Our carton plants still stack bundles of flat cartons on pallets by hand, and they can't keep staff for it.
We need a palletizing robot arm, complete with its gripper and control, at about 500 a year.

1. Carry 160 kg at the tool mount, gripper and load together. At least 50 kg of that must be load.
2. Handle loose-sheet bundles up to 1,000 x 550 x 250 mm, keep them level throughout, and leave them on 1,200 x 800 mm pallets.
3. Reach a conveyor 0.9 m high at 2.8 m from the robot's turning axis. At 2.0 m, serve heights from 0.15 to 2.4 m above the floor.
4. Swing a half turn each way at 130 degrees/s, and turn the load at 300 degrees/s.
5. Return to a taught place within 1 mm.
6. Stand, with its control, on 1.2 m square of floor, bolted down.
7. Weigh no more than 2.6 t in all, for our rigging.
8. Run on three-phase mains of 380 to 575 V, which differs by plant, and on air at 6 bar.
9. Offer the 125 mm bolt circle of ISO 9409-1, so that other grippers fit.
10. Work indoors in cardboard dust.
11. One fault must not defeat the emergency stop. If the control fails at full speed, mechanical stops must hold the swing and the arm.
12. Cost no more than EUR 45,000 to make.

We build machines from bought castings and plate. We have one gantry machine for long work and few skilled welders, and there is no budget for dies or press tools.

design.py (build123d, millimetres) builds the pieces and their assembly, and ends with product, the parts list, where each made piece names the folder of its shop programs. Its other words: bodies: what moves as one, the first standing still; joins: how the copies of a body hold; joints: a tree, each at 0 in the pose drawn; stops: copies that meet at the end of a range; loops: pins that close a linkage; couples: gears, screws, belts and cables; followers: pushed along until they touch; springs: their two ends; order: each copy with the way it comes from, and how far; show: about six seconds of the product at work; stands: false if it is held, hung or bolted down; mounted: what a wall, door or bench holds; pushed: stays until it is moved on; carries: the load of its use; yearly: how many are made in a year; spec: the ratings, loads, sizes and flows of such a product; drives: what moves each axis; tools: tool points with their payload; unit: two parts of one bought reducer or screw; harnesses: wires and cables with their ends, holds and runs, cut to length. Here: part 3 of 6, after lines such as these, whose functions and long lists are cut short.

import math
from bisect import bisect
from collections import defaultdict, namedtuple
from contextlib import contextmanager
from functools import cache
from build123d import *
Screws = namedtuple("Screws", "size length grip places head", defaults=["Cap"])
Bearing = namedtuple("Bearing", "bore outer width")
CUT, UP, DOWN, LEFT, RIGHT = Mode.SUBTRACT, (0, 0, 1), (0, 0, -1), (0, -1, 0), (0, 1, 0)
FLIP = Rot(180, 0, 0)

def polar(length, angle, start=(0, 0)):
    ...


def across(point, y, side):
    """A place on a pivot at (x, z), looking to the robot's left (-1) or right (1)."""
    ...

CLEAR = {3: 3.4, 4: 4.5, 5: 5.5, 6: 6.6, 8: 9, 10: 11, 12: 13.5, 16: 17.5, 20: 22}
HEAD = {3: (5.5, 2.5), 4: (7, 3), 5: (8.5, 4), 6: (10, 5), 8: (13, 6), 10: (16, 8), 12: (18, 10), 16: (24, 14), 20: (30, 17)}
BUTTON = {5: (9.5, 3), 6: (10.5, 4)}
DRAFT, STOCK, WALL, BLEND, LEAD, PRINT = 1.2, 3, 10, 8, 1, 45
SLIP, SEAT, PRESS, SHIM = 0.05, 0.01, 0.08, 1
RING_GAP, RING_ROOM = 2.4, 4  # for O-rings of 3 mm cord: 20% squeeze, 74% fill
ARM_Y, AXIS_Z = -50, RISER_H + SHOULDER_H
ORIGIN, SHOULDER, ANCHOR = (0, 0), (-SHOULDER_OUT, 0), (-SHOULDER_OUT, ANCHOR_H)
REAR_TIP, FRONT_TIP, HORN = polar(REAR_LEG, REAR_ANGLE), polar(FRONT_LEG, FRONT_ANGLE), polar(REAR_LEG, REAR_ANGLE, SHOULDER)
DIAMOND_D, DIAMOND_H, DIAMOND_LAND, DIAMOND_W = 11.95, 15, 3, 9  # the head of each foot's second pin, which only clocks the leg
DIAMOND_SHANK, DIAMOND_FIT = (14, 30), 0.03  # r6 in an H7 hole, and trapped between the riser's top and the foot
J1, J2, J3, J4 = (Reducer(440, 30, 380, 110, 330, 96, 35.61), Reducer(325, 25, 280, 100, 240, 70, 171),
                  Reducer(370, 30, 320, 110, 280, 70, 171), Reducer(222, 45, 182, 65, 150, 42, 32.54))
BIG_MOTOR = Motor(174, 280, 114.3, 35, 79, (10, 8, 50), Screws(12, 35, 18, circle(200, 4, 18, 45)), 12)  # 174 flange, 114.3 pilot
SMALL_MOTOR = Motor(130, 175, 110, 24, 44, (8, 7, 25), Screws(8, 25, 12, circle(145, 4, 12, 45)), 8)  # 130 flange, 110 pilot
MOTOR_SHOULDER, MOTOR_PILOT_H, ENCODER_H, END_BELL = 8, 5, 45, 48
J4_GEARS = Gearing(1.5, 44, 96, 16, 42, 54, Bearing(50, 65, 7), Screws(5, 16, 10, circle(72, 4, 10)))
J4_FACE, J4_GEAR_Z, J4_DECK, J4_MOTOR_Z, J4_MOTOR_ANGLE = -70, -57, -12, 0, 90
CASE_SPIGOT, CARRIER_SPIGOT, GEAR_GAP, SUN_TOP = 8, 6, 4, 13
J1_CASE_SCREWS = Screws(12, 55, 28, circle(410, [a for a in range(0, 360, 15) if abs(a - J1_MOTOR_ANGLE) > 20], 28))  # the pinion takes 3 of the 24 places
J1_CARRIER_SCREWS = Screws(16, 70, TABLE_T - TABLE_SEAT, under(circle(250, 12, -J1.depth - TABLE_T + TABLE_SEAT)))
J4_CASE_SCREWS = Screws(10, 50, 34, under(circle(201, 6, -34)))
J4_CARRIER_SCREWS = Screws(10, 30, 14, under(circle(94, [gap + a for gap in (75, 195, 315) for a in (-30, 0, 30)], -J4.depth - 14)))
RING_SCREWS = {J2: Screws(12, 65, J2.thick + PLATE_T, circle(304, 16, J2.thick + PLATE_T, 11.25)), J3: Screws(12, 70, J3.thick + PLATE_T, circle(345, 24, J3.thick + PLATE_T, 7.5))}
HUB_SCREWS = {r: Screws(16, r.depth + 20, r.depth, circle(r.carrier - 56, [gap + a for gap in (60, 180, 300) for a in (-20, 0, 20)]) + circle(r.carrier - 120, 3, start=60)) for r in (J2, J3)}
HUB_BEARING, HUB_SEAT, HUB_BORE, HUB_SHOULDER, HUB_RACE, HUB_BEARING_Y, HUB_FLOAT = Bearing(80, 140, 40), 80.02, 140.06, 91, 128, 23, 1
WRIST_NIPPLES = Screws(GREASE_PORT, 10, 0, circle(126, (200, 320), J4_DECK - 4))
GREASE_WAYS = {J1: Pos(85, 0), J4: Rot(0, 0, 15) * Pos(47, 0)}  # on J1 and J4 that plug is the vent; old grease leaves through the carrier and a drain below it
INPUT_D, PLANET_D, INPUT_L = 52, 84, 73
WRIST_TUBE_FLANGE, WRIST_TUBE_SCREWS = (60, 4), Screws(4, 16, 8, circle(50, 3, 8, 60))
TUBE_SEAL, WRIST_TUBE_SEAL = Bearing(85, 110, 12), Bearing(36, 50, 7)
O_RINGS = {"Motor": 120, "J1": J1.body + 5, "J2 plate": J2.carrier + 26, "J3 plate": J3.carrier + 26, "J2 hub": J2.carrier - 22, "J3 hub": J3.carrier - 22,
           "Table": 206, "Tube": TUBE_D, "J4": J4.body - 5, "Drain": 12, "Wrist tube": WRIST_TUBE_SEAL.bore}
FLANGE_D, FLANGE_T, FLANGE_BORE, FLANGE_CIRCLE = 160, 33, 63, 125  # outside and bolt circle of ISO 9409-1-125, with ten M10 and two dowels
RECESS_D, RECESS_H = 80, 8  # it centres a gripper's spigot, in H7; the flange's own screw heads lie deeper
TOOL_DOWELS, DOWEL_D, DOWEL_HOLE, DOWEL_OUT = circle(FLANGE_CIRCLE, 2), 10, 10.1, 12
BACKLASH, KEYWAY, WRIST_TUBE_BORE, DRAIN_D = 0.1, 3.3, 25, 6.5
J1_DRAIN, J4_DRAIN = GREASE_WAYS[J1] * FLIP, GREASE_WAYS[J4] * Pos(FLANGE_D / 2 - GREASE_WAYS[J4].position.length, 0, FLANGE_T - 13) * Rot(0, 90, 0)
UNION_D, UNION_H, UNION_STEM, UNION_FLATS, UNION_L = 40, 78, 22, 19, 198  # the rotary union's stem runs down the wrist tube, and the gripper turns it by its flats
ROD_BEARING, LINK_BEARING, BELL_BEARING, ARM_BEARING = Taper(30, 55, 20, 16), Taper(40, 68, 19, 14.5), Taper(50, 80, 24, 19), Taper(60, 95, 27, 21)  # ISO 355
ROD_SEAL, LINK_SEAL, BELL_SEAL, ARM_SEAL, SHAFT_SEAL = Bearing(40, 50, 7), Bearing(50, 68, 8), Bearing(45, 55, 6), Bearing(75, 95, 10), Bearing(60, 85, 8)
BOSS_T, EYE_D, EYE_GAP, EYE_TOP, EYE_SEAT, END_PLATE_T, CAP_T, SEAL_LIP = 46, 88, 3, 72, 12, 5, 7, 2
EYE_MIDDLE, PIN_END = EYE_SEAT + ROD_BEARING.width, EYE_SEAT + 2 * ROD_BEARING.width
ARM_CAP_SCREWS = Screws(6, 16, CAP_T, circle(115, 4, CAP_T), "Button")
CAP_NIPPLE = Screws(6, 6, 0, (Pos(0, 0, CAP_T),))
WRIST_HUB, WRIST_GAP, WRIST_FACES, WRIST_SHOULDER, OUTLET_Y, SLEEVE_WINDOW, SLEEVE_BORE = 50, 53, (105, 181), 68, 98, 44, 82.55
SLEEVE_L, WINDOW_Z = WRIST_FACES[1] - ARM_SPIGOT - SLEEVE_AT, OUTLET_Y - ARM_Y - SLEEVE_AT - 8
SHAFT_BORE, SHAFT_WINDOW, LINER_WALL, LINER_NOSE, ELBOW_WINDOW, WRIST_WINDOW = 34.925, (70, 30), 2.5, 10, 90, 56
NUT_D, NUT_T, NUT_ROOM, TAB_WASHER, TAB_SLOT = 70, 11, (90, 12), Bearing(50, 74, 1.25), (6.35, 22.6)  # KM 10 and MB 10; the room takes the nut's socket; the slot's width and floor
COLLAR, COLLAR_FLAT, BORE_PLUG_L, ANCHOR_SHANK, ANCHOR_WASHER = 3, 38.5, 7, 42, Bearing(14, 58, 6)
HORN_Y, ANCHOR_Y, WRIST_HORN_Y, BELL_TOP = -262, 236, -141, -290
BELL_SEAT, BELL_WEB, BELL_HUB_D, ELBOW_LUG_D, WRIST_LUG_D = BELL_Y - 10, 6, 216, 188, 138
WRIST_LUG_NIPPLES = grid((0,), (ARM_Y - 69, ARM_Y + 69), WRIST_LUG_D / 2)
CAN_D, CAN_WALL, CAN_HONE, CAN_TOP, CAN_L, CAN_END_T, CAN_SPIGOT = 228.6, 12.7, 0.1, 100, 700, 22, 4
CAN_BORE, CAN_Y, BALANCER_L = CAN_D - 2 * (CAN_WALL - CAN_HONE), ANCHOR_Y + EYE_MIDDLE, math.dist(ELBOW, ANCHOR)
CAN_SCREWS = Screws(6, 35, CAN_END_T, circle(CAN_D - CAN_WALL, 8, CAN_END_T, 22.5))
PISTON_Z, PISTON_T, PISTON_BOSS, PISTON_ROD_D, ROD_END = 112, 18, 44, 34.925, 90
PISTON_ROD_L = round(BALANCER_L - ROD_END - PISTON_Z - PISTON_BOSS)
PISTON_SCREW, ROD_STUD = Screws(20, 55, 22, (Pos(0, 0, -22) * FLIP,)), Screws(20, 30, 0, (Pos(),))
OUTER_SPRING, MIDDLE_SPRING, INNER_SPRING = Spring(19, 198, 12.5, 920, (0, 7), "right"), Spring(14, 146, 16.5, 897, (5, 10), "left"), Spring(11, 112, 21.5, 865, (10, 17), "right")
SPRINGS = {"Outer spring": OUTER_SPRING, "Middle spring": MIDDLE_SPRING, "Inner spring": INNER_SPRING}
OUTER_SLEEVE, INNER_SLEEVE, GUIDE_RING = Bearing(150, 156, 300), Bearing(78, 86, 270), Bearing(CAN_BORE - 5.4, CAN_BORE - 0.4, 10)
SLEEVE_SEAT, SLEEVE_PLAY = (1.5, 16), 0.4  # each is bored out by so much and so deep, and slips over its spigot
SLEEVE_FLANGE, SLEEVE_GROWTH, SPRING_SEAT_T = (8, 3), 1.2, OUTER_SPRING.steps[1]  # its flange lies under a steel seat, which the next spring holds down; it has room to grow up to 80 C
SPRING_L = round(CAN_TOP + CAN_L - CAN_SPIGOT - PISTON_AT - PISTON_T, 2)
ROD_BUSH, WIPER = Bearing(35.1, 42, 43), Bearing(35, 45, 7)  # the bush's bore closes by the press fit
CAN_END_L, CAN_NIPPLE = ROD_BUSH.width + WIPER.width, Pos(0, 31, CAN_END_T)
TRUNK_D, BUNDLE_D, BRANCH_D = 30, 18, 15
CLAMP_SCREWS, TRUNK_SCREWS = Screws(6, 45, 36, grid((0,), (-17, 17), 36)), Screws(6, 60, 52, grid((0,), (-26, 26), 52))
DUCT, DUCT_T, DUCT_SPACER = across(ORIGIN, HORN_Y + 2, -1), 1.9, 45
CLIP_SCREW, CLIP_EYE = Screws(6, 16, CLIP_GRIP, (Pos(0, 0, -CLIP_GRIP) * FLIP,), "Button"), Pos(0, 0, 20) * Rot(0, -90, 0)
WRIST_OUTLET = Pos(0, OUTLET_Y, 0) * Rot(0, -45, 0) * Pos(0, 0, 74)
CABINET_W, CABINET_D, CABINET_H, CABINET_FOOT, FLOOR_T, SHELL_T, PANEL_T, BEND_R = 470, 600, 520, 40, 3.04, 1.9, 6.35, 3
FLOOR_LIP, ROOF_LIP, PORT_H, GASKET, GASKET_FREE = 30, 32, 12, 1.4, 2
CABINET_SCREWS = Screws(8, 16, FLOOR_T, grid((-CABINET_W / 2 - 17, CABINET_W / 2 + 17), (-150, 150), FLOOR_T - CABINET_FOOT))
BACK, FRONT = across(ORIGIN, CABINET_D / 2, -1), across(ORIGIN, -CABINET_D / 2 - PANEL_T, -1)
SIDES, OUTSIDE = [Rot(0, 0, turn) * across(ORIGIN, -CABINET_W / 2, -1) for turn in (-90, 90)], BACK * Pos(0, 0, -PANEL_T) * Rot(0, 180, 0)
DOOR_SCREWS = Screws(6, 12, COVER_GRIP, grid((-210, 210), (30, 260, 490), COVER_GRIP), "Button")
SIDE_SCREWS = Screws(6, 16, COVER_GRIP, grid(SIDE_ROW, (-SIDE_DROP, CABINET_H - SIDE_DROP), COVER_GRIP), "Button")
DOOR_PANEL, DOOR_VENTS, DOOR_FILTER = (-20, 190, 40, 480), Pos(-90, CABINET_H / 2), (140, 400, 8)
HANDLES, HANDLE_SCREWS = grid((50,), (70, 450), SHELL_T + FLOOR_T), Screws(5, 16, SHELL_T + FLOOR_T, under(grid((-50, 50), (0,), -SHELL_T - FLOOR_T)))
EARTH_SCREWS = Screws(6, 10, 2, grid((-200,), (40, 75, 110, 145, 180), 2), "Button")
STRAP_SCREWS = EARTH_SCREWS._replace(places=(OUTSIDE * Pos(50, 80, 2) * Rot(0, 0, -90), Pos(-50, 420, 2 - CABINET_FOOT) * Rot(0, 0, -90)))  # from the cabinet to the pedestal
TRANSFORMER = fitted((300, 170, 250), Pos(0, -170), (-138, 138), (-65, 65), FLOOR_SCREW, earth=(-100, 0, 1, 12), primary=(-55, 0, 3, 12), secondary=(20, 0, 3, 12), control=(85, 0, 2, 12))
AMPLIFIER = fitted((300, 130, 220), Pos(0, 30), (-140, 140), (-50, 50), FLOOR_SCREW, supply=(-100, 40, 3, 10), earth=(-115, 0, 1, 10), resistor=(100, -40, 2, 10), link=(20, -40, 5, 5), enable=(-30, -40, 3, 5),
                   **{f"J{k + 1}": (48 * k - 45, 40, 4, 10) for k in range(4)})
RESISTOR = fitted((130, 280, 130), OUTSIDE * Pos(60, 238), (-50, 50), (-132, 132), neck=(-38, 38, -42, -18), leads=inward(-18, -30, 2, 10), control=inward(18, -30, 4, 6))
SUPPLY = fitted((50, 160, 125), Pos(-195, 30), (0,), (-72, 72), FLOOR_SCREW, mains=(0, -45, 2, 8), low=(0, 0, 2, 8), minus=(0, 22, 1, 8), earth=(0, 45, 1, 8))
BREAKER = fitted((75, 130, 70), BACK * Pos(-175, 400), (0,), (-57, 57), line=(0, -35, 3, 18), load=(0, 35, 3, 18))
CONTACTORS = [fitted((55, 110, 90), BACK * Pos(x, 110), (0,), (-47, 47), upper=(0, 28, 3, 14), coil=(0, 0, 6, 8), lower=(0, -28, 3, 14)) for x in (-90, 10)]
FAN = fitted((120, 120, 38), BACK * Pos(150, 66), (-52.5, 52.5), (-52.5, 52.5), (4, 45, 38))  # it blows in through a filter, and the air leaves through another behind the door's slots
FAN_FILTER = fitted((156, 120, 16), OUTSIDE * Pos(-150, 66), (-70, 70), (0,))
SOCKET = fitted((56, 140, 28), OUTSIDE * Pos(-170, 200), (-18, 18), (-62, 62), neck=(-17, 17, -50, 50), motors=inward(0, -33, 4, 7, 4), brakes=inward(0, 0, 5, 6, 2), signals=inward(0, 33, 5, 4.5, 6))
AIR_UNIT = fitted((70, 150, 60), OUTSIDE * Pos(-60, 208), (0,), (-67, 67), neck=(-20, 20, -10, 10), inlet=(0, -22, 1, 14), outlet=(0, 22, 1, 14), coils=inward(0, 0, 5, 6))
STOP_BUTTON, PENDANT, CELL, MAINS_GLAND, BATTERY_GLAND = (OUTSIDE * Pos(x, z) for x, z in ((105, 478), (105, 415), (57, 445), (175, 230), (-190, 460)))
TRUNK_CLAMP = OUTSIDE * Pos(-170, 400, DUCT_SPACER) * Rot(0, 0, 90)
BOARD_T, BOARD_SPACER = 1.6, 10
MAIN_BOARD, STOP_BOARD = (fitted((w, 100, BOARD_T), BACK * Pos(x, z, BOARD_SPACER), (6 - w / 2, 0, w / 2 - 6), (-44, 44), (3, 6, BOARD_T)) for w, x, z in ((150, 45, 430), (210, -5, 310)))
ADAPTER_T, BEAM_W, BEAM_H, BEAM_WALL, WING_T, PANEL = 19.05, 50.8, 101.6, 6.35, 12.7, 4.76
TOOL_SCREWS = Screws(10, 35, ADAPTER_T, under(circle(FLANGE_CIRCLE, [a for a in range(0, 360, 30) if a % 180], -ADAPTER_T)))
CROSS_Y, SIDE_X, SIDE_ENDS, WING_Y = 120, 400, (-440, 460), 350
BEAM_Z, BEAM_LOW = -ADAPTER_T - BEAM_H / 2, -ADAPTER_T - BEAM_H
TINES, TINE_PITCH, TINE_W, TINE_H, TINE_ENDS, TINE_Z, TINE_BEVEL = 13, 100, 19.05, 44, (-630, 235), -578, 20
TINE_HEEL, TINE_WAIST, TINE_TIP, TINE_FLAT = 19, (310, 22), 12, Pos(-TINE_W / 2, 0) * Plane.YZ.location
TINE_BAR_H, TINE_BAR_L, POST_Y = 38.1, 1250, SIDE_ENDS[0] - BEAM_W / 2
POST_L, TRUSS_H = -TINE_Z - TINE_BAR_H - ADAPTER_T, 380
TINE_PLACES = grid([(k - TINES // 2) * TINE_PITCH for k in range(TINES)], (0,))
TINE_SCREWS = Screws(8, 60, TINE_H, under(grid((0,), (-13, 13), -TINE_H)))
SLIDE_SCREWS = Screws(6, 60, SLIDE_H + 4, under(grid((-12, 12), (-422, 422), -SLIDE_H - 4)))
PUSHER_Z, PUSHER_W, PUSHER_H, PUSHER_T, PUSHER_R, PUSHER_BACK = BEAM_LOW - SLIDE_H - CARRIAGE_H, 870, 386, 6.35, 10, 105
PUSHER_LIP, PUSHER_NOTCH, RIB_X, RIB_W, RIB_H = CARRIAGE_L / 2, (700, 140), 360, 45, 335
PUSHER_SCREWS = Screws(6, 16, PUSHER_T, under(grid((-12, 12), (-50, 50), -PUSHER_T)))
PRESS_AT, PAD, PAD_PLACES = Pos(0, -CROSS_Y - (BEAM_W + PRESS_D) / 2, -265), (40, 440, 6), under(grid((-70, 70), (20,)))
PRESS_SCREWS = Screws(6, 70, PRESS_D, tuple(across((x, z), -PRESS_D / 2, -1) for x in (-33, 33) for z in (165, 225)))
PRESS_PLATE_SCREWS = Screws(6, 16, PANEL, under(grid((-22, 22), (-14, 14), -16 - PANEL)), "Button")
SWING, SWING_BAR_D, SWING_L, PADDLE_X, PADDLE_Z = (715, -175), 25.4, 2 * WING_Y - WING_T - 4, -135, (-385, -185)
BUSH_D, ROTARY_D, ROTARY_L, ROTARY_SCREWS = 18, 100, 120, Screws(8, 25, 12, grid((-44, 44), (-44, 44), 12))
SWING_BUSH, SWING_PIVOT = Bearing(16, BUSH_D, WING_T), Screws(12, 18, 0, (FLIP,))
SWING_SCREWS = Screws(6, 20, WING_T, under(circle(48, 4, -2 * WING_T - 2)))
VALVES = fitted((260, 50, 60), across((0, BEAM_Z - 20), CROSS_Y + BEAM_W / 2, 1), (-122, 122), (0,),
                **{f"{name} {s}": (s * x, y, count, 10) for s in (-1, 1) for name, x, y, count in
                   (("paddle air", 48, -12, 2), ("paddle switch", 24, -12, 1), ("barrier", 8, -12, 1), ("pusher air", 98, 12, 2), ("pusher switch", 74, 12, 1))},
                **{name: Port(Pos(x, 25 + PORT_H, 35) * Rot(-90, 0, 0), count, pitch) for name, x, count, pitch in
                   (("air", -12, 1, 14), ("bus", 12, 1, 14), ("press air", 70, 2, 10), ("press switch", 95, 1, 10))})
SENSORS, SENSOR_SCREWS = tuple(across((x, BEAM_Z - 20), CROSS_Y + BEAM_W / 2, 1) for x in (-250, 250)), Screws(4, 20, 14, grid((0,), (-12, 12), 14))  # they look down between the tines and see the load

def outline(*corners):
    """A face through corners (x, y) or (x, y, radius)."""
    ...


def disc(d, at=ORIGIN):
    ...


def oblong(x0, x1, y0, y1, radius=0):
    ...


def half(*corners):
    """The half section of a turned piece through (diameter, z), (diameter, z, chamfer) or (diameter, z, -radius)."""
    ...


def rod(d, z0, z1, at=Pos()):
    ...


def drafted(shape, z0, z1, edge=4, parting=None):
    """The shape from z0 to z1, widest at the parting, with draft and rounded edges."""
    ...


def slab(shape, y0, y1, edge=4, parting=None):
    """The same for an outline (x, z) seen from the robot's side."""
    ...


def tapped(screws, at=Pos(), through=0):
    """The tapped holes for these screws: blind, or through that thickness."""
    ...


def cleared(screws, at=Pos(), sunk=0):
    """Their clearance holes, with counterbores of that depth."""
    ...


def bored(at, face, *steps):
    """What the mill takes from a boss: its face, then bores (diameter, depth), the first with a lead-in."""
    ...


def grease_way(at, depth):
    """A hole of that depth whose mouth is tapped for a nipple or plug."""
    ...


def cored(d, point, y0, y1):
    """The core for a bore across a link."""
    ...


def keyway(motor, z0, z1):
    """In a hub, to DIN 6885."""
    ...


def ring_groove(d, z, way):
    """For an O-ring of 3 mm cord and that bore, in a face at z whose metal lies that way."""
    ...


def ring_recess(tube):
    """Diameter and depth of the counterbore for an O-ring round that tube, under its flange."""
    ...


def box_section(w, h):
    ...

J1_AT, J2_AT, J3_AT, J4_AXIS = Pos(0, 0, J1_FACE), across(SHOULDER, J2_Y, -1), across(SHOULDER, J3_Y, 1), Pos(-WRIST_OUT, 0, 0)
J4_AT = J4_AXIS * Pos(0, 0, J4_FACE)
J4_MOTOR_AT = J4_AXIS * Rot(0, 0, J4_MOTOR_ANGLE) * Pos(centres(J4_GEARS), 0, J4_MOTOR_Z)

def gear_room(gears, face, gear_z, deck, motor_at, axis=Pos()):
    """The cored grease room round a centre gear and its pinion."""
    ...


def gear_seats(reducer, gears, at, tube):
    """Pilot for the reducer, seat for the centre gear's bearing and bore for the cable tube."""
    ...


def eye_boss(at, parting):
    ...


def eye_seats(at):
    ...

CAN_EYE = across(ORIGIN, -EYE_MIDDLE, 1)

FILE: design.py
@cache
def make_can_end():
    low, step, mouth = CAN_END_T - CAN_END_L, -CAN_SPIGOT - MIDDLE_SPRING.steps[1], CAN_END_T - WIPER.width
    inner, outer = (sleeve.bore + SLEEVE_SEAT[0] - SLEEVE_PLAY for sleeve in (INNER_SLEEVE, OUTER_SLEEVE))
    with BuildPart() as end:
        revolve(half((ROD_BUSH.outer, low), (inner, low, LEAD), (inner, step), (outer, step, LEAD), (outer, -CAN_SPIGOT), (CAN_BORE - 0.6, -CAN_SPIGOT, LEAD), (CAN_BORE - 0.6, 0), (CAN_D + 2, 0),
                     (CAN_D + 2, CAN_END_T, LEAD), (WIPER.outer, CAN_END_T, 0.5), (WIPER.outer, mouth), (ROD_BUSH.outer, mouth, 0.5)), Axis.Z)
        add(cleared(CAN_SCREWS) + grease_way(CAN_NIPPLE, CAN_END_L), mode=CUT)
    return end.part


@cache
def make_rod_bush():
    with BuildPart() as bush:
        revolve(half((ROD_BUSH.bore, 0, 0.5), (ROD_BUSH.outer + PRESS, 0, LEAD), (ROD_BUSH.outer + PRESS, ROD_BUSH.width, 0.5), (ROD_BUSH.bore, ROD_BUSH.width, 0.5)), Axis.Z)
    return bush.part


@cache
def make_guide_shell():
    with BuildPart() as shell:
        add(make_ring(*GUIDE_RING))
        split(bisect_by=Plane.YZ.offset(1.5))
    return shell.part


@cache
def make_piston():
    floor, d, land = PISTON_BOSS - PISTON_SCREW.grip, CAN_BORE - 1.6, (PISTON_T - GUIDE_RING.width) / 2
    groove = (d, land), (GUIDE_RING.bore, land), (GUIDE_RING.bore, PISTON_T - land), (d, PISTON_T - land)
    seats = [PISTON_T + spring.steps[0] for spring in SPRINGS.values()] + [PISTON_BOSS]
    steps = [corner for s, z0, z1 in zip(SPRINGS.values(), seats, seats[1:]) for corner in ((s.outer - 2 * s.wire - 3, z0), (s.outer - 2 * s.wire - 3, z1, LEAD))]
    with BuildPart() as piston:
        revolve(half((44, 0), (d, 0, LEAD), *groove, (d, PISTON_T, LEAD), *steps, (CLEAR[20], PISTON_BOSS), (CLEAR[20], floor), (44, floor)), Axis.Z)
    return piston.part


@cache
def make_piston_rod():
    with BuildPart() as bar:
        with BuildSketch():
            Circle(PISTON_ROD_D / 2)
        extrude(amount=PISTON_ROD_L)
        add(tapped(PISTON_SCREW) + tapped(ROD_STUD, Pos(0, 0, PISTON_ROD_L)), mode=CUT)
    return bar.part


def plain_tube(bore, outer, length):
    with BuildPart() as tube:
        with BuildSketch():
            Circle(outer / 2)
            Circle(bore / 2, mode=CUT)
        extrude(amount=length)
    return tube.part


def spring_sleeve(bore, outer, length):
    seat, depth, rim, thick = bore + SLEEVE_SEAT[0], SLEEVE_SEAT[1], outer + SLEEVE_FLANGE[0], SLEEVE_FLANGE[1]
    with BuildPart() as sleeve:
        revolve(half((seat, 0, 0.5), (rim, 0), (rim, thick), (outer, thick), (outer, length, LEAD), (bore, length, LEAD), (bore, depth), (seat, depth)), Axis.Z)
    return sleeve.part


@cache
def make_outer_sleeve():
    return spring_sleeve(*OUTER_SLEEVE)


@cache
def make_inner_sleeve():
    return spring_sleeve(*INNER_SLEEVE)


def spring_seat(sleeve, d):
    bore, depth = sleeve.outer + SLEEVE_GROWTH, SLEEVE_FLANGE[1] + 0.2
    with BuildPart() as seat:
        revolve(half((bore + SLEEVE_FLANGE[0], 0), (d, 0, 0.5), (d, SPRING_SEAT_T, 0.5), (bore, SPRING_SEAT_T, 0.5), (bore, depth, 0.5), (bore + SLEEVE_FLANGE[0], depth)), Axis.Z)
    return seat.part


@cache
def make_outer_seat():
    return spring_seat(OUTER_SLEEVE, CAN_BORE - 1)


@cache
def make_inner_seat():
    return spring_seat(INNER_SLEEVE, MIDDLE_SPRING.outer - 2 * MIDDLE_SPRING.wire - 3)


def coil(spring):
    return plain_tube(spring.outer - 2 * spring.wire, spring.outer, SPRING_L - sum(spring.steps))


@cache
def make_outer_spring():
    return coil(OUTER_SPRING)


@cache
def make_middle_spring():
    return coil(MIDDLE_SPRING)


@cache
def make_inner_spring():
    return coil(INNER_SPRING)


@cache
def rod_end_skin():
    with BuildPart() as skin:
        revolve(half((0, -ROD_END - 6), (48, -ROD_END - 6), (54, -25), (0, -25)), Axis.Z)
        add(slab(oblong(-40, 40, -ROD_END - STOCK, 0), -40, 40, 0), mode=Mode.INTERSECT)
        add(eye_boss(CAN_EYE, EYE_MIDDLE))
    return skin.part


@cache
def make_rod_end():
    end = Pos(0, 0, -ROD_END) * FLIP
    with BuildPart() as eye:
        add(rod_end_skin())
        add([*eye_seats(CAN_EYE), bored(end, 60), *tapped(ROD_STUD, end)], mode=CUT)
    return eye.part

# Wrist


@cache
def wrist_housing_skin():
    (gx, gz), floor, inner = FRONT_TIP, J4_FACE + 2, WRIST_HORN_Y + BOSS_T
    side = outline((-30, floor + 1), (-345, floor + 1, 20), (gx - 42, gz - 20), (gx + 24, gz + 40), (-105, 72, 150), (-30, 52))
    recesses = [outline((-335, -54, 8), (-262, -54, 8), (-262, 36, 8), (-378, 36, 8)), oblong(-250, -180, -54, 36, 8), oblong(-168, -76, -54, 36, 8),
                outline((-385, 50, 8), (-108, 50, 7), (gx + 62, gz - 8, 10), (gx - 6, gz - 58, 10))]
    windows = [outline((-268, 62, 12), (-150, 62, 9), (-268, 146, 14)), outline((-380, 66, 6), (-380, 182, 8), (-318, 182, 8), (gx + 60, gz - 24, 10), (gx + 14, gz - 60, 8))]
    with BuildPart() as skin:
        add(slab(side, WRIST_HORN_Y + 3, ARM_Y - WRIST_GAP - 2, 4))
        add([slab(shape, WRIST_HORN_Y - 5, WRIST_HORN_Y + 22, 4, WRIST_HORN_Y - 5) for shape in recesses], mode=CUT)
        add([slab(shape, WRIST_HORN_Y, inner, 0, WRIST_HORN_Y) for shape in windows], mode=CUT)
        add(slab(oblong(-372, -318, 44, 172, 8), WRIST_HORN_Y + 5, WRIST_HORN_Y + 26, 4, WRIST_HORN_Y + 26))
        add(slab(disc(100, FRONT_TIP), WRIST_HORN_Y - STOCK, inner, 4))
        add(drafted(outline((-376, -116, 80), (-80, -116, 12), (-80, 8, 10), (-40, 8, 10), (-40, 122, 10), (-376, 122, 100)), floor, J4_DECK - 4, 8, floor))
        add(J4_AXIS * drafted(disc(J4.flange + 4), J4_FACE - STOCK, floor + 2, 0, floor + 2))
        add(J4_AXIS * drafted(disc(64), J4_DECK - 8, J4_DECK + STOCK, 0, J4_DECK - 8))
        add(J4_MOTOR_AT * drafted(oblong(-67, 67, -67, 67, 16), floor, STOCK, 3, floor))
        fillet(skin.edges(Select.NEW), BLEND)
        for way, face in zip((-1, 1), WRIST_FACES):
            add(slab(disc(WRIST_LUG_D), *sorted((ARM_Y + way * WRIST_GAP, ARM_Y + way * (face + STOCK))), 3))
        add(WRIST_OUTLET * drafted(disc(50), -24, 0, 2, -24))
        fillet(skin.edges(Select.NEW), BLEND)
    return skin.part


def wrist_housing_cores():
    return [gear_room(J4_GEARS, J4_FACE, J4_GEAR_Z, J4_DECK, J4_MOTOR_AT, J4_AXIS), cored(ARM_BEARING.outer, ORIGIN, -180, 160) + rod(32, -50, 10, WRIST_OUTLET)]


@cache
def make_wrist_housing():
    with BuildPart() as housing:
        add(wrist_housing_skin())
        add(wrist_housing_cores(), mode=CUT)
        add(gear_seats(J4, J4_GEARS, J4_AT, WRIST_TUBE_SEAL.bore), mode=CUT)
        add([bored(J4_AXIS * Pos(0, 0, J4_DECK), 68, ring_recess(WRIST_TUBE_SEAL.bore)), bored(J4_MOTOR_AT, 190, (SMALL_MOTOR.pilot, MOTOR_PILOT_H + 1))], mode=CUT)
        for way, face in zip((-1, 1), WRIST_FACES):
            at = across(ORIGIN, ARM_Y + way * face, way)
            add([bored(at, 144, (ARM_BEARING.outer, face - WRIST_GAP + 1)), *tapped(ARM_CAP_SCREWS, at)], mode=CUT)
        add(bored(across(FRONT_TIP, WRIST_HORN_Y, -1), 106, (ROD_BEARING.bore, BOSS_T + 1)), mode=CUT)
        add(tapped(J4_CASE_SCREWS, J4_AT) + tapped(SMALL_MOTOR.screws, J4_MOTOR_AT), mode=CUT)
        add(tapped(WRIST_TUBE_SCREWS, J4_AXIS * Pos(0, 0, J4_DECK)) + tapped(WRIST_NIPPLES, J4_AXIS, 26), mode=CUT)
        add([hole for at in WRIST_LUG_NIPPLES for hole in grease_way(at, 30)], mode=CUT)
    return housing.part


@cache
def make_wrist_sleeve():
    """Between the right cap and its bearing, whose seal it holds; the cables leave by the window."""
    outer, floor = ARM_BEARING.outer - 2 * SLIP, SHAFT_SEAL.width + SEAL_LIP
    with BuildPart() as sleeve:
        revolve(half((SHAFT_SEAL.outer, 0, 0.5), (outer, 0, 0.5), (outer, SLEEVE_L, 0.5), (SLEEVE_BORE, SLEEVE_L), (SLEEVE_BORE, floor), (SHAFT_SEAL.outer, floor)), Axis.Z)
        add(rod(SLEEVE_WINDOW, 0, outer, Pos(0, 0, WINDOW_Z) * Rot(0, 90, 0)), mode=CUT)
    return sleeve.part


@cache
def make_wrist_tube():
    d, low, (rim, top) = WRIST_TUBE_SEAL.bore - SLIP, J4_FACE - J4.depth - J4_DECK - 2, WRIST_TUBE_FLANGE
    with BuildPart() as tube:
        revolve(half((WRIST_TUBE_BORE, low, 2), (d, low, LEAD), (d, 0), (rim, 0), (rim, top, 0.5), (WRIST_TUBE_BORE, top, 3)), Axis.Z)
        add(cleared(WRIST_TUBE_SCREWS), mode=CUT)
    return tube.part


@cache
def make_tool_flange():
    with BuildPart() as flange:
        revolve(half((FLANGE_BORE, RECESS_H, LEAD), (RECESS_D, RECESS_H), (RECESS_D, 0, LEAD), (FLANGE_D, 0, LEAD), (FLANGE_D, FLANGE_T + 4, LEAD), (J4.carrier, FLANGE_T + 4, 0.5), (J4.carrier, FLANGE_T), (FLANGE_BORE, FLANGE_T)), Axis.Z)
        add(cleared(J4_CARRIER_SCREWS, Pos(0, 0, FLANGE_T + J4.depth), FLANGE_T - J4_CARRIER_SCREWS.grip + 1) + tapped(TOOL_SCREWS, through=FLANGE_T), mode=CUT)
        add([rod(DOWEL_D, 0, FLANGE_T, at) for at in TOOL_DOWELS], mode=CUT)
        reach = FLANGE_D / 2 - GREASE_WAYS[J4].position.length + 4
        add([*grease_way(J4_DRAIN, reach), J4_DRAIN * Pos(0, 0, -reach) * FLIP * Solid.make_cone(4.25, 0, 2.55), rod(DRAIN_D, J4_DRAIN.position.Z, FLANGE_T, GREASE_WAYS[J4])], mode=CUT)
    return flange.part


# Controller

FLOOR_D = CABINET_D + 2 * PANEL_T + 16
FLOOR_DEVICES, BACK_DEVICES = (TRANSFORMER, AMPLIFIER, SUPPLY), (BREAKER, *CONTACTORS, FAN, FAN_FILTER, SOCKET, AIR_UNIT, RESISTOR)


def nut_holes(screws, at):
    """In the floor or roof, in front of the weld nuts."""
    return [rod(CLEAR[screws.size], -screws.grip - FLOOR_T, -screws.grip, at * place) for place in screws.places]


@cache
def make_cabinet_floor():
    x, low, t, big = CABINET_W / 2, -CABINET_FOOT, FLOOR_T, BEND_R + FLOOR_T
    side = [(x, 0, big), (x, low + t, BEND_R), (x + FLOOR_LIP, low + t, 0), (x + FLOOR_LIP, low, 0), (x - t, low, big), (x - t, -t, BEND_R)]
    with BuildPart() as floor:
        extrude(Plane.XZ * outline(*side, *[(-x, z, r) for x, z, r in side[::-1]]), FLOOR_D / 2, both=True)
        add(cleared(CABINET_SCREWS) + [hole for device in FLOOR_DEVICES for hole in nut_holes(device.screws, device.at)], mode=CUT)
        add([hole for at in SIDES for hole in nut_holes(SIDE_SCREWS, at)], mode=CUT)
    return floor.part


@cache
def make_cabinet_roof():
    x, t = CABINET_W / 2, FLOOR_T
    side = [(x, 0, BEND_R + t), (x, -ROOF_LIP, 0), (x - t, -ROOF_LIP, 0), (x - t, -t, BEND_R)]
    with BuildPart() as roof:
        extrude(Plane.XZ * outline(*side, *[(-x, z, r) for x, z, r in side[::-1]]), CABINET_D / 2, both=True)
        add([hole for at in SIDES for hole in nut_holes(SIDE_SCREWS, Pos(0, 0, -CABINET_H) * at)], mode=CUT)
    return roof.part


def side_outline():
    return oblong(-CABINET_D / 2 - PANEL_T, CABINET_D / 2 + PANEL_T, 8 - CABINET_FOOT, CABINET_H - 6, 6)


@cache
def make_cabinet_side():
    with BuildPart() as side:
        extrude(side_outline(), SHELL_T)
        add(cleared(SIDE_SCREWS), mode=CUT)
    return side.part


def cabinet_panel():
    return outline((-CABINET_W / 2, 0), (CABINET_W / 2, 0), (CABINET_W / 2, CABINET_H, 6), (-CABINET_W / 2, CABINET_H, 6))


@cache
def make_cabinet_back():
    own = Pos(0, 0, PANEL_T) * BACK.inverse()
    with BuildPart() as back:
        extrude(cabinet_panel(), PANEL_T)
        for at, (x0, x1, y0, y1) in ((device.at, device.neck) for device in BACK_DEVICES if device.neck):
            extrude(own * at * oblong(x0 - 2, x1 + 2, y0 - 2, y1 + 2, 4), -PANEL_T, mode=CUT)
        add([rod(d, -PANEL_T, 0, own * at) for d, at in ((22.5, STOP_BUTTON), (25.5, MAINS_GLAND), (25.5, PENDANT), (25.5, CELL), (12.5, BATTERY_GLAND), (42, BREAKER.at), (112, FAN.at))], mode=CUT)
        add([hole for device in BACK_DEVICES for hole in tapped(device.screws, own * device.at, PANEL_T)], mode=CUT)
        add([hole for board in (MAIN_BOARD, STOP_BOARD) for hole in tapped(board.screws, own * board.at * Pos(0, 0, -BOARD_SPACER), PANEL_T)], mode=CUT)
        add(tapped(EARTH_SCREWS, own * BACK, PANEL_T) + tapped(STRAP_SCREWS, own, PANEL_T) + tapped(TRUNK_SCREWS, own * TRUNK_CLAMP * Pos(0, 0, -DUCT_SPACER), PANEL_T), mode=CUT)
    return back.part


def door_outline():
    return oblong(6 - CABINET_W / 2, CABINET_W / 2 - 6, 8, CABINET_H - 8, 6)


def doorway():
    return oblong(40 - CABINET_W / 2, CABINET_W / 2 - 40, 20, CABINET_H - 20, 20)


@cache
def make_cabinet_frame():
    with BuildPart() as frame:
        extrude(cabinet_panel() - doorway(), PANEL_T, dir=UP)
        add(tapped(DOOR_SCREWS, Pos(0, 0, PANEL_T), PANEL_T), mode=CUT)
    return frame.part


@cache
def make_cabinet_door():
    with BuildPart() as door:
        with BuildSketch():
            add(door_outline())
            with Locations(DOOR_VENTS), GridLocations(80, 0, 2, 1), GridLocations(12, 125, 3, 3):
                SlotOverall(110, 4, rotation=90, mode=CUT)
        extrude(amount=SHELL_T)
        add(cleared(DOOR_SCREWS) + [hole for at in HANDLES for hole in cleared(HANDLE_SCREWS, at)], mode=CUT)
    return door.part


def gasket(cover, opening, screws):
    """Of closed-cell foam, stuck to its cover and squeezed by 30%."""
    with BuildPart() as foam:
        extrude(cover - opening, GASKET_FREE, dir=UP)
        add(cleared(screws), mode=CUT)
    return foam.part


@cache
def make_door_gasket():
    return gasket(door_outline(), doorway(), DOOR_SCREWS)


@cache
def make_side_gasket():
    return gasket(side_outline(), oblong(PANEL_T - CABINET_D / 2, CABINET_D / 2 - PANEL_T, -6, CABINET_H - ROOF_LIP, 6), SIDE_SCREWS)


@cache
def make_door_panel():
    with BuildPart() as panel:
        extrude(oblong(*DOOR_PANEL, 6), FLOOR_T)
        add([hole for at in HANDLES for hole in cleared(HANDLE_SCREWS, at)], mode=CUT)
    return panel.part


def bare_board(device):
    with BuildPart() as board:
        with BuildSketch():
            Rectangle(*device.size[:2])
        extrude(amount=BOARD_T)
        with Locations(*device.screws.places):
            Hole(1.6)
    return board.part


@cache
def make_main_board():
    return bare_board(MAIN_BOARD)


@cache
def make_stop_board():
    return bare_board(STOP_BOARD)


# Gripper

CROSS_L, SIDE_L = 2 * SIDE_X - BEAM_W, SIDE_ENDS[1] - SIDE_ENDS[0]


def union_key(play=0):
    return disc(UNION_STEM + play) & oblong(-(UNION_FLATS + play) / 2, (UNION_FLATS + play) / 2, -UNION_STEM, UNION_STEM)


@cache
def make_adapter_plate():
    floor = ADAPTER_T - DOWEL_OUT - 1
    with BuildPart() as plate:
        with BuildSketch():
            RectangleRounded(520, 2 * CROSS_Y + 30, 20)
            add(union_key(0.6), mode=CUT)
            with GridLocations(330, 0, 2, 1):
                RectangleRounded(110, 150, 20, mode=CUT)
        extrude(amount=ADAPTER_T)
        add(cleared(TOOL_SCREWS, Pos(0, 0, ADAPTER_T)), mode=CUT)
        with Locations(*TOOL_DOWELS):  # blind, so that no dowel can drop out
            add(Solid.revolve(half((0, ADAPTER_T), (DOWEL_HOLE, ADAPTER_T), (DOWEL_HOLE, floor), (0, floor - 0.182 * DOWEL_HOLE)), 360, Axis.Z), mode=CUT)
    return plate.part


def cross_beam(y, *mounts):
    with BuildPart() as beam:
        extrude(Plane.YZ * box_section(BEAM_W, BEAM_H), CROSS_L / 2, both=True)
        add([hole for screws, at in mounts for hole in tapped(screws, Pos(0, -y, -BEAM_Z) * at, BEAM_WALL)], mode=CUT)
    return beam.part


@cache
def make_front_beam():
    return cross_beam(-CROSS_Y, (PRESS_SCREWS, PRESS_AT))


@cache
def make_rear_beam():
    return cross_beam(CROSS_Y, (VALVES.screws, VALVES.at), *((SENSOR_SCREWS, at) for at in SENSORS))


@cache
def make_side_beam():
    with BuildPart() as beam:
        extrude(Plane.XZ * box_section(BEAM_W, BEAM_H), SIDE_L / 2, both=True)
        add(tapped(SLIDE_SCREWS, Pos(0, 0, -BEAM_H / 2), BEAM_WALL), mode=CUT)
    return beam.part


@cache
def make_fork_post():
    with BuildPart() as post:
        extrude(box_section(BEAM_W, BEAM_W), POST_L, dir=UP)
    return post.part


@cache
def make_tine_bar():
    with BuildPart() as bar:
        Box(TINE_BAR_L, BEAM_W, TINE_BAR_H, align=(Align.CENTER, Align.CENTER, Align.MIN))
        with Locations(*TINE_PLACES):
            add(tapped(TINE_SCREWS), mode=CUT)
    return bar.part


@cache
def make_tine():
    heel, tip = (y - POST_Y for y in TINE_ENDS)
    with BuildPart() as tine:
        extrude(outline((heel, 0, 3), (heel, -TINE_HEEL, 3), (-35, -TINE_H, 60), (45, -TINE_H, 200), (TINE_WAIST[0], -TINE_WAIST[1], 500), (tip, -TINE_TIP, 2),
                        (tip, 4 - TINE_TIP, 2), (tip - TINE_BEVEL, 0, 20)), TINE_W, dir=UP)
        add(cleared(TINE_SCREWS, TINE_FLAT.inverse()), mode=CUT)
    return tine.part


@cache
def make_truss_plate():
    with BuildPart() as plate:
        with BuildSketch():
            add(oblong(-SIDE_X - 15, SIDE_X + 15, 0, TRUSS_H, 10))
            add(outline((-85, 45, 14), (85, 45, 14), (45, 225, 14), (-45, 225, 14)), mode=CUT)
            for s in (-1, 1):
                add(outline((s * 130, 75, 14), (s * 195, 75, 14), (s * 345, 225, 14), (s * 95, 225, 14)), mode=CUT)
                add(outline((s * 230, 45, 10), (s * 355, 45, 10), (s * 355, 170, 10)), mode=CUT)
            with Locations((0, 275)), GridLocations(185, 0, 4, 1):
                SlotOverall(130, 30, mode=CUT)
        extrude(amount=PANEL)
    return plate.part


def wing_outline():
    (x, z), root = SWING, SIDE_X + BEAM_W / 2
    rim = outline((root, -ADAPTER_T - 6), (root + 110, -ADAPTER_T - 6, 200), (x + 58, z + 54, 24), (x + 58, z - 58, 16), (x - 70, z - 58, 40), (root, BEAM_LOW + 6))
    return rim - outline((root + 45, -55, 12), (root + 115, -55, 40), (x - 62, z + 66, 14), (x - 72, z - 12, 14), (root + 45, -102, 12))


@cache
def make_front_wing():
    with BuildPart() as wing:
        extrude(wing_outline(), WING_T, dir=UP)
        add(rod(BUSH_D, 0, WING_T, Pos(*SWING)), mode=CUT)
    return wing.part


@cache
def make_rear_wing():
    with BuildPart() as wing:
        with BuildSketch():
            add(wing_outline())
            add(disc(66, SWING), mode=CUT)
        extrude(amount=WING_T)
        add(tapped(ROTARY_SCREWS, Pos(*SWING, WING_T), WING_T), mode=CUT)
    return wing.part


@cache
def make_swing_bar():
    with BuildPart() as bar:
        with BuildSketch():
            Circle(SWING_BAR_D / 2)
        extrude(amount=SWING_L)
        add(tapped(SWING_PIVOT), mode=CUT)
    return bar.part


@cache
def make_swing_arm():
    with BuildPart() as arm:
        with BuildSketch():
            add(outline((42, 40, 36), (-30, 40, 36), (PADDLE_X, -70, 50), (PADDLE_X, PADDLE_Z[0] + 15, 5), (PADDLE_X + 28, PADDLE_Z[0] + 15, 10), (PADDLE_X + 50, -95, 40), (42, -25, 36)))
            Circle(SWING_BAR_D / 2 + 0.15, mode=CUT)
        extrude(amount=WING_T)
        add(cleared(SWING_SCREWS, Pos(0, 0, 2 * WING_T + 2)), mode=CUT)
    return arm.part


@cache
def make_side_paddle():
    with BuildPart() as paddle:
        with BuildSketch():
            RectangleRounded(SWING_L + 80, PADDLE_Z[1] - PADDLE_Z[0], 30)
            for k in range(-2, 3):
                add(Pos(105 * k, 0) * Rot(0, 0, 180 * k) * outline((-80, -62, 12), (80, -62, 12), (0, 72, 12)), mode=CUT)
        extrude(amount=PANEL)
    return paddle.part


@cache
def make_pusher():
    y, t = -PUSHER_BACK, PUSHER_T
    with BuildPart() as pusher:
        extrude(Plane.YZ * outline((PUSHER_LIP, 0), (y, 0, PUSHER_R + t), (y, -PUSHER_H), (y + t, -PUSHER_H), (y + t, -t, PUSHER_R), (PUSHER_LIP, -t)), PUSHER_W / 2, both=True)
        with BuildSketch(Plane.XZ):
            RectangleRounded(PUSHER_NOTCH[0], 2 * PUSHER_NOTCH[1], 20)
        extrude(amount=2 * PUSHER_BACK, both=True, mode=CUT)
        with GridLocations(2 * SIDE_X, 0, 2, 1):
            add(cleared(PUSHER_SCREWS), mode=CUT)
    return pusher.part


@cache
def make_pusher_rib():
    # It takes the cylinders' full thrust round the pusher's bend
    y, nose = -PUSHER_BACK, PUSHER_LIP - 15
    with BuildPart() as rib:
        extrude(outline((nose, 0), (y, 0, PUSHER_R + PUSHER_T), (y, -RIB_H), (y - 15, -RIB_H, 5), (y - RIB_W, -100, 40), (y - RIB_W, RIB_W, 50), (-40, RIB_W, 40), (nose, 15, 5)), WING_T)
    return rib.part


@cache
def make_press_plate():
    with BuildPart() as plate:
        with BuildSketch():
            with Locations((0, 20)):
                RectangleRounded(680, 460, 30)
                with GridLocations(400, 210, 2, 2):
                    RectangleRounded(190, 130, 25, mode=CUT)
        extrude(amount=PANEL)
        add(cleared(PRESS_PLATE_SCREWS, Pos(0, 0, 16 + PANEL)), mode=CUT)
    return plate.part


# Bought parts: rollers, windings, the reducers' teeth, and the splits of clamps and grommets are left out


def hexagon(flats, z0, z1):
    return Solid.extrude(Pos(0, 0, z0) * outline(*[polar(flats / math.sqrt(3), a) for a in range(0, 360, 60)]), (0, 0, z1 - z0))


def block(w, d, z0, z1, at=Pos()):
    return at * Pos(-w / 2, -d / 2, z0) * Solid.make_box(w, d, z1 - z0)


@cache
def make_screw(head, size, length):
    d, key = (HEAD if head == "Cap" else BUTTON)[size]
    high = size if head == "Cap" else 0.55 * size
    crown = [(d, high, 0.09 * size)] if head == "Cap" else [(d, 0.15 * high), (0.8 * d, 0.65 * high), (0.52 * d, high)]
    with BuildPart() as screw:
        revolve(half((0, -length), (size, -length, min(0.12 * size, 0.6)), (size, 0), (d, 0), *crown, (0, high)), Axis.Z)
        add(hexagon(key, 0.45 * high, high), mode=CUT)
    return screw.part


@cache
def make_ring(bore, outer, width):
    with BuildPart() as ring:
        revolve(half((bore, 0), (outer, 0, 0.3), (outer, width, 0.3), (bore, width)), Axis.Z)
    return ring.part


@cache
def make_o_ring(bore):
    with BuildPart() as ring:
        Torus(bore / 2 + 1.5, 1.5)
    return ring.part


@cache
def make_seal(bore, outer, width):
    with BuildPart() as seal:
        revolve(half((bore + 1, 0), (outer, 0, 0.4), (outer, width), (outer - 3, width), (outer - 3, 2), (bore + 4, 2), (bore + 4, width - 1), (bore + 1, width - 1), (bore - 0.2, width - 2.5)), Axis.Z)
    return seal.part


@cache
def make_cone(bearing):
    """A taper roller bearing's inner ring with its rollers; the large end lies at z = 0."""
    bore, outer, width, _ = bearing
    at = lambda share: bore + share * (outer - bore)
    race = lambda z: at(0.82 - 0.26 * z / width) - 0.04
    with BuildPart() as cone:
        revolve(half((bore, 0, 0.5), (at(0.45), 0), (at(0.45), 2), (race(2), 2), (race(width - 2), width - 2), (at(0.3), width - 2), (at(0.3), width), (bore, width, 1)), Axis.Z)
    return cone.part


@cache
def make_cup(bearing):
    bore, outer, width, _ = bearing
    race, front = lambda z: bore + (0.82 - 0.26 * z / width) * (outer - bore), width - bearing.cup
    with BuildPart() as cup:
        revolve(half((race(front), front), (outer, front, 0.3), (outer, width, 0.5), (race(width), width)), Axis.Z)
    return cup.part


@cache
def make_race(bore, outer, width, inside):
    """The inner ring is drawn with its balls, which run in the outer ring's groove."""
    ring, land, groove = (bore if inside else outer), *(bore + share * (outer - bore) - 0.06 * inside for share in (0.66, 0.8))
    side, ball = (bore + 0.33 * (outer - bore) if inside else land), 0.25 * width - 0.03 * inside
    flank = [(side, ball)] * inside + [(land, ball), (groove, ball / 3)]
    with BuildPart() as race:
        revolve(half((ring, 0), (side, 0), *[(d, width / 2 - z) for d, z in flank], *[(d, width / 2 + z) for d, z in flank[::-1]], (side, width), (ring, width)), Axis.Z)
    return race.part


@cache
def make_hub_ring(inside):
    """The inner ring is drawn with its barrel rollers and seals, which run in the outer ring's sphere."""
    with BuildPart() as ring:
        add(make_ring(*HUB_BEARING))
        with Locations((0, 0, HUB_BEARING.width / 2)):
            Sphere((HUB_RACE - 0.08 * inside) / 2, mode=Mode.INTERSECT if inside else CUT)
    return ring.part


def case_ends(r):
    return (10 - r.depth, r.thick) if r in RING_SCREWS else (20 - r.depth, CASE_SPIGOT)


def main_bearing(r):
    """Its sizes, and the heights of the pair."""
    width = 18 if r.depth > 80 else 10
    return Bearing(r.carrier - 24, r.carrier + 16, width), (case_ends(r)[0] + 9, -width - 6)


@cache
def make_reducer_case(r):
    (low, high), (bearing, (first, second)) = case_ends(r), main_bearing(r)
    z0, z1 = (0, r.thick) if r in RING_SCREWS else (-r.thick, 0)
    with BuildPart() as case:
        add([rod(r.body - SLIP, low, high), rod(r.flange, z0, z1)])
        add([rod(bearing.outer, low, first + bearing.width), rod(r.carrier + 0.1, low, high), rod(bearing.outer, second, high)], mode=CUT)
        if r in RING_SCREWS:
            add([*cleared(RING_SCREWS[r]), ring_groove(r.carrier + 26, z1, -1)], mode=CUT)
        elif r is J1:
            add([*tapped(J1_CASE_SCREWS, through=r.thick), ring_groove(O_RINGS["J1"], 0, -1)], mode=CUT)
        else:
            add(cleared(J4_CASE_SCREWS, sunk=12), mode=CUT)
            add(rod(r.body, 1.5, 1.5 + RING_ROOM) - rod(r.body - 2 * RING_GAP, 0, high), mode=CUT)
    return case.part


@cache
def make_reducer_carrier(r):
    """With its two cycloid discs and three spur gears, whose teeth aren't drawn."""
    bearing, (first, second) = main_bearing(r)
    middle = (first + bearing.width + second) / 2
    with BuildPart() as carrier:
        revolve(half((r.hollow, -r.depth), (r.carrier - SLIP, -r.depth, LEAD), (r.carrier - SLIP, 0), (r.hollow, 0)), Axis.Z)
        for z0, z1 in ((first - 0.03, first + bearing.width + 0.03), (second - 0.03, second + bearing.width + 0.03), (middle - 0.5, middle + 0.5)):
            revolve(half((bearing.bore - 0.06, z0), (r.carrier, z0), (r.carrier, z1), (bearing.bore - 0.06, z1)), Axis.Z, mode=CUT)
        if r in RING_SCREWS:
            with PolarLocations((INPUT_D + PLANET_D) / 2, 3):
                add(rod(PLANET_D - 0.3, 3, 20) + rod(30, 0, 3))
            add([*cleared(HUB_SCREWS[r]), ring_groove(r.carrier - 22, -r.depth, 1)], mode=CUT)
        else:
            add([rod(r.hollow + 30, -r.depth / 3, 0), *tapped(J1_CARRIER_SCREWS if r is J1 else J4_CARRIER_SCREWS)], mode=CUT)
        if r is J1:
            add([ring_groove(O_RINGS["Table"], -r.depth, 1), rod(20, -r.depth, 0, GREASE_WAYS[r])], mode=CUT)
        if r is J4:
            add(rod(WRIST_TUBE_SEAL.outer, -r.depth, WRIST_TUBE_SEAL.width - r.depth), mode=CUT)
            add([GREASE_WAYS[r] * ring_groove(O_RINGS["Drain"], -r.depth, 1), rod(8, -r.depth, 0, GREASE_WAYS[r])], mode=CUT)
    return carrier.part


@cache
def make_sun_gear(r, gears):
    flange = 2 * gears.screws.places[0].position.X + 2.5 * gears.screws.size
    with BuildPart() as sun:
        revolve(half((r.hollow, 0.1 - r.depth / 3), (r.hollow + 29.9, 0.1 - r.depth / 3), (r.hollow + 29.9, 1), (flange, 1), (flange, SUN_TOP), (gears.pilot - SLIP, SUN_TOP),
                     (gears.pilot - SLIP, SUN_TOP + 3.5, 0.5), (r.hollow, SUN_TOP + 3.5)), Axis.Z)
        add(tapped(gears.screws, Pos(0, 0, SUN_TOP), SUN_TOP - 1), mode=CUT)
    return sun.part

@cache
def make_input_gear():
    low = -MOTOR_SHOULDER - INPUT_L
    with BuildPart() as gear:
        revolve(half((BIG_MOTOR.shaft, low), (INPUT_D, low, LEAD), (INPUT_D, -MOTOR_SHOULDER), (BIG_MOTOR.shaft, -MOTOR_SHOULDER, 0.5)), Axis.Z)
        add(keyway(BIG_MOTOR, low, 0), mode=CUT)
    return gear.part


def motor_sockets(m):
    """The mouths for the power and the encoder plug."""
    return across((-m.square / 12, m.length - ENCODER_H - 35), -m.square / 2 - 14, -1), across((m.square / 9, m.length - ENCODER_H + 12), -m.square / 2 - 10, -1)


def octagon(flats, radius=4):
    return outline(*[(*polar(flats / 2 / math.cos(math.pi / 8), 22.5 + 45 * k), radius) for k in range(8)])


@cache
def make_motor_case(m):
    top, a = m.length - ENCODER_H, m.square / 2
    with BuildPart() as case:
        extrude(oblong(-a, a, -a, a, 14), m.screws.grip, dir=UP)
        extrude(octagon(m.square - 4), top, dir=UP)
        for z in (END_BELL, top - END_BELL):  # the seams between the core and its end bells
            extrude(Pos(0, 0, z - 1) * (octagon(m.square) - octagon(m.square - 7)), 2, dir=UP, mode=CUT)
        add([rod(m.pilot - SLIP, -MOTOR_PILOT_H, 0), rod(26, -20, 0, motor_sockets(m)[0])])
        revolve(half((0, -MOTOR_PILOT_H), (m.shaft + 10.06, -MOTOR_PILOT_H), (m.shaft + 10.06, 25), (a + 2, 25), (a + 2, top - 40), (1.5 * a, top - 40), (1.5 * a, top), (0, top)), Axis.Z, mode=CUT)
        add([*cleared(m.screws), ring_groove(O_RINGS["Motor"], 0, 1)], mode=CUT)
    return case.part


@cache
def make_key(m):
    wide, high, long = m.key
    with BuildPart() as key:
        with BuildSketch(Plane.YZ.offset(m.shaft / 2 + 3 - high)), Locations((0, -(m.reach + MOTOR_SHOULDER) / 2)):
            SlotOverall(long, wide, rotation=90)
        extrude(amount=high)
    return key.part


def shaft_tap(m):
    return Screws(m.tip, 2 * m.tip + 4, 0, (Pos(0, 0, -m.reach) * FLIP,))


@cache
def make_motor_rotor(m):
    top, neck, drum = m.length - ENCODER_H, m.shaft + 10, m.square / 2
    with BuildPart() as rotor:
        revolve(half((0, -m.reach), (m.shaft, -m.reach, LEAD), (m.shaft, -MOTOR_SHOULDER), (neck, -MOTOR_SHOULDER), (neck, 25.1), (drum, 25.1), (drum, top - 40.1),
                     (m.shaft, top - 40.1), (m.shaft, top + 10), (0, top + 10)), Axis.Z)
        add([make_key(m), *tapped(shaft_tap(m))], mode=CUT)
    return rotor.part


@cache
def make_encoder(m):
    low = m.length - ENCODER_H
    with BuildPart() as cap:
        add(drafted(octagon(m.square - 8, 8), low, low + 26, 4, low))
        add(drafted(octagon(0.55 * m.square, 10), low + 24, m.length, 5, low + 24))
        add(rod(16, -20, 0, motor_sockets(m)[1]))
        add(rod(m.shaft + 1, low, low + 11), mode=CUT)
        with PolarLocations(0.39 * m.square, 4, 45):
            add(rod(9, low + 20, low + 26), mode=CUT)
            add(rod(HEAD[4][0], low + 20, low + 24))
        with BuildSketch(Plane.XY.offset(low + 24)), PolarLocations(0.39 * m.square, 4, 45):
            RegularPolygon(HEAD[4][1] / 2, 6, major_radius=False)
        extrude(amount=-2, mode=CUT)
    return cap.part


@cache
def make_brake(m):
    with BuildPart() as brake:
        revolve(half((m.shaft + 0.06, 0), (0.75 * m.square, 0), (0.75 * m.square, 26), (0.7 * m.square, 26), (0.7 * m.square, 40), (m.shaft + 0.06, 40)), Axis.Z)
    return brake.part


@cache
def make_stud():
    with BuildPart() as stud:
        revolve(half((0, 0), (ROD_STUD.size, 0, 0.6), (ROD_STUD.size, -2 * ROD_STUD.length, 0.6), (0, -2 * ROD_STUD.length)), Axis.Z)
    return stud.part


@cache
def make_dowel(d, length):
    with BuildPart() as dowel:
        revolve(half((0, 0), (d, 0, d / 10), (d, length, d / 10), (0, length)), Axis.Z)
    return dowel.part


@cache
def make_tool_dowel():
    """A screw in its outer end draws it."""
    with BuildPart() as dowel:
        add(make_dowel(DOWEL_D, 30))
        add(rod(6, 0, 10), mode=CUT)
    return dowel.part


@cache
def make_diamond_pin():
    """Its two lands lie on x, square to the line from the round dowel."""
    (d, shank), r, land, side = DIAMOND_SHANK, DIAMOND_D / 2, DIAMOND_LAND / 2, DIAMOND_W / 2
    seat, edge = d + DIAMOND_FIT, math.sqrt(r ** 2 - land ** 2)
    flank = [(d, land), (edge, land), (0, side), (-edge, land), (-d, land)]
    with BuildPart() as pin:
        revolve(half((0, 0), (seat, 0, LEAD), (seat, shank), (DIAMOND_D, shank), (DIAMOND_D, shank + DIAMOND_H, LEAD), (0, shank + DIAMOND_H)), Axis.Z)
        with BuildSketch(Plane.XY.offset(shank)), PolarLocations(0, 2):
            add(outline(*flank, (-d, d), (d, d)))
        extrude(amount=DIAMOND_H, mode=CUT)
    return pin.part


@cache
def make_buffer():
    with BuildPart() as buffer:
        revolve(half((0, -12), (8, -12), (8, 0), (42, 0), (36, 28, 3), (0, 28)), Axis.Z)
    return buffer.part


@cache
def make_nipple():
    with BuildPart() as nipple:
        revolve(half((0, -10), (10, -10), (10, 0), (5, 0), (5, 9), (6.5, 10), (6.5, 13, 1), (0, 13)), Axis.Z)
        add(hexagon(13, 0, 5))
    return nipple.part


@cache
def make_cap_nipple():
    with BuildPart() as nipple:
        add([rod(CAP_NIPPLE.size, -CAP_NIPPLE.length, 0), hexagon(7, 0, 3)])
        revolve(half((0, 1.5), (2, 1.5), (5, 3), (0, 3)), Axis.Z, mode=CUT)
    return nipple.part


@cache
def make_bore_plug():
    with BuildPart() as plug:
        revolve(half((0, 0), (SHAFT_BORE, 0), (SHAFT_BORE, BORE_PLUG_L, 0.5), (SHAFT_BORE - 4, BORE_PLUG_L), (SHAFT_BORE - 4, 2), (0, 2)), Axis.Z)
    return plug.part


@cache
def make_screw_plug():
    with BuildPart() as plug:
        revolve(half((0, -10), (10, -10, 0.6), (10, 0, 0.6), (0, 0)), Axis.Z)
        add(hexagon(5, -5, 0), mode=CUT)
    return plug.part


@cache
def make_weld_nut():
    with BuildPart() as nut:
        add(hexagon(11, 0, 5))
        add(rod(6, 0, 5), mode=CUT)
    return nut.part


@cache
def make_lock_nut():
    with BuildPart() as nut:
        revolve(half((BELL_BEARING.bore, 0), (NUT_D, 0, 3), (NUT_D, NUT_T), (BELL_BEARING.bore, NUT_T)), Axis.Z)
        with PolarLocations(NUT_D / 2, 4):
            Box(5, 6, 3 * NUT_T, mode=CUT)
    return nut.part


@cache
def make_tab_washer():
    bore, outer, thick = TAB_WASHER
    with BuildPart() as washer:
        with BuildSketch():
            Circle(NUT_D / 2 - 4)
            with PolarLocations(outer / 2 - 4, 12, 360 / 13, 360 * 12 / 13):
                Rectangle(8, 5.8)
            Circle(bore / 2 + SLIP, mode=CUT)
            add(oblong(TAB_SLOT[1] + 0.1, NUT_D / 2 - 1, -2.9, 2.9))
        extrude(amount=thick)
        add(block(thick, 5.8, 0, 6, Pos(NUT_D / 2 - 1 - thick / 2, 0)))
    return washer.part


@cache
def make_clamp(d, screws):
    side = screws.places[-1].position.Y + 8
    with BuildPart() as clamp:
        extrude(oblong(-12, 12, -side, side, 4), screws.grip, dir=UP)
        add([rod(d, -20, 20, clamp_axis(screws)), *cleared(screws)], mode=CUT)
    return clamp.part


def clamp_axis(screws):
    return Pos(0, 0, screws.grip / 2 + 2) * Rot(0, 90, 0)


@cache
def make_cable_clip():
    with BuildPart() as clip:
        add([block(12, 16, 0, 14), rod(BUNDLE_D + 6, -6, 6, CLIP_EYE)])
        add([rod(BUNDLE_D, -6, 6, CLIP_EYE), rod(CLIP_SCREW.size, 0, 8)], mode=CUT)
    return clip.part
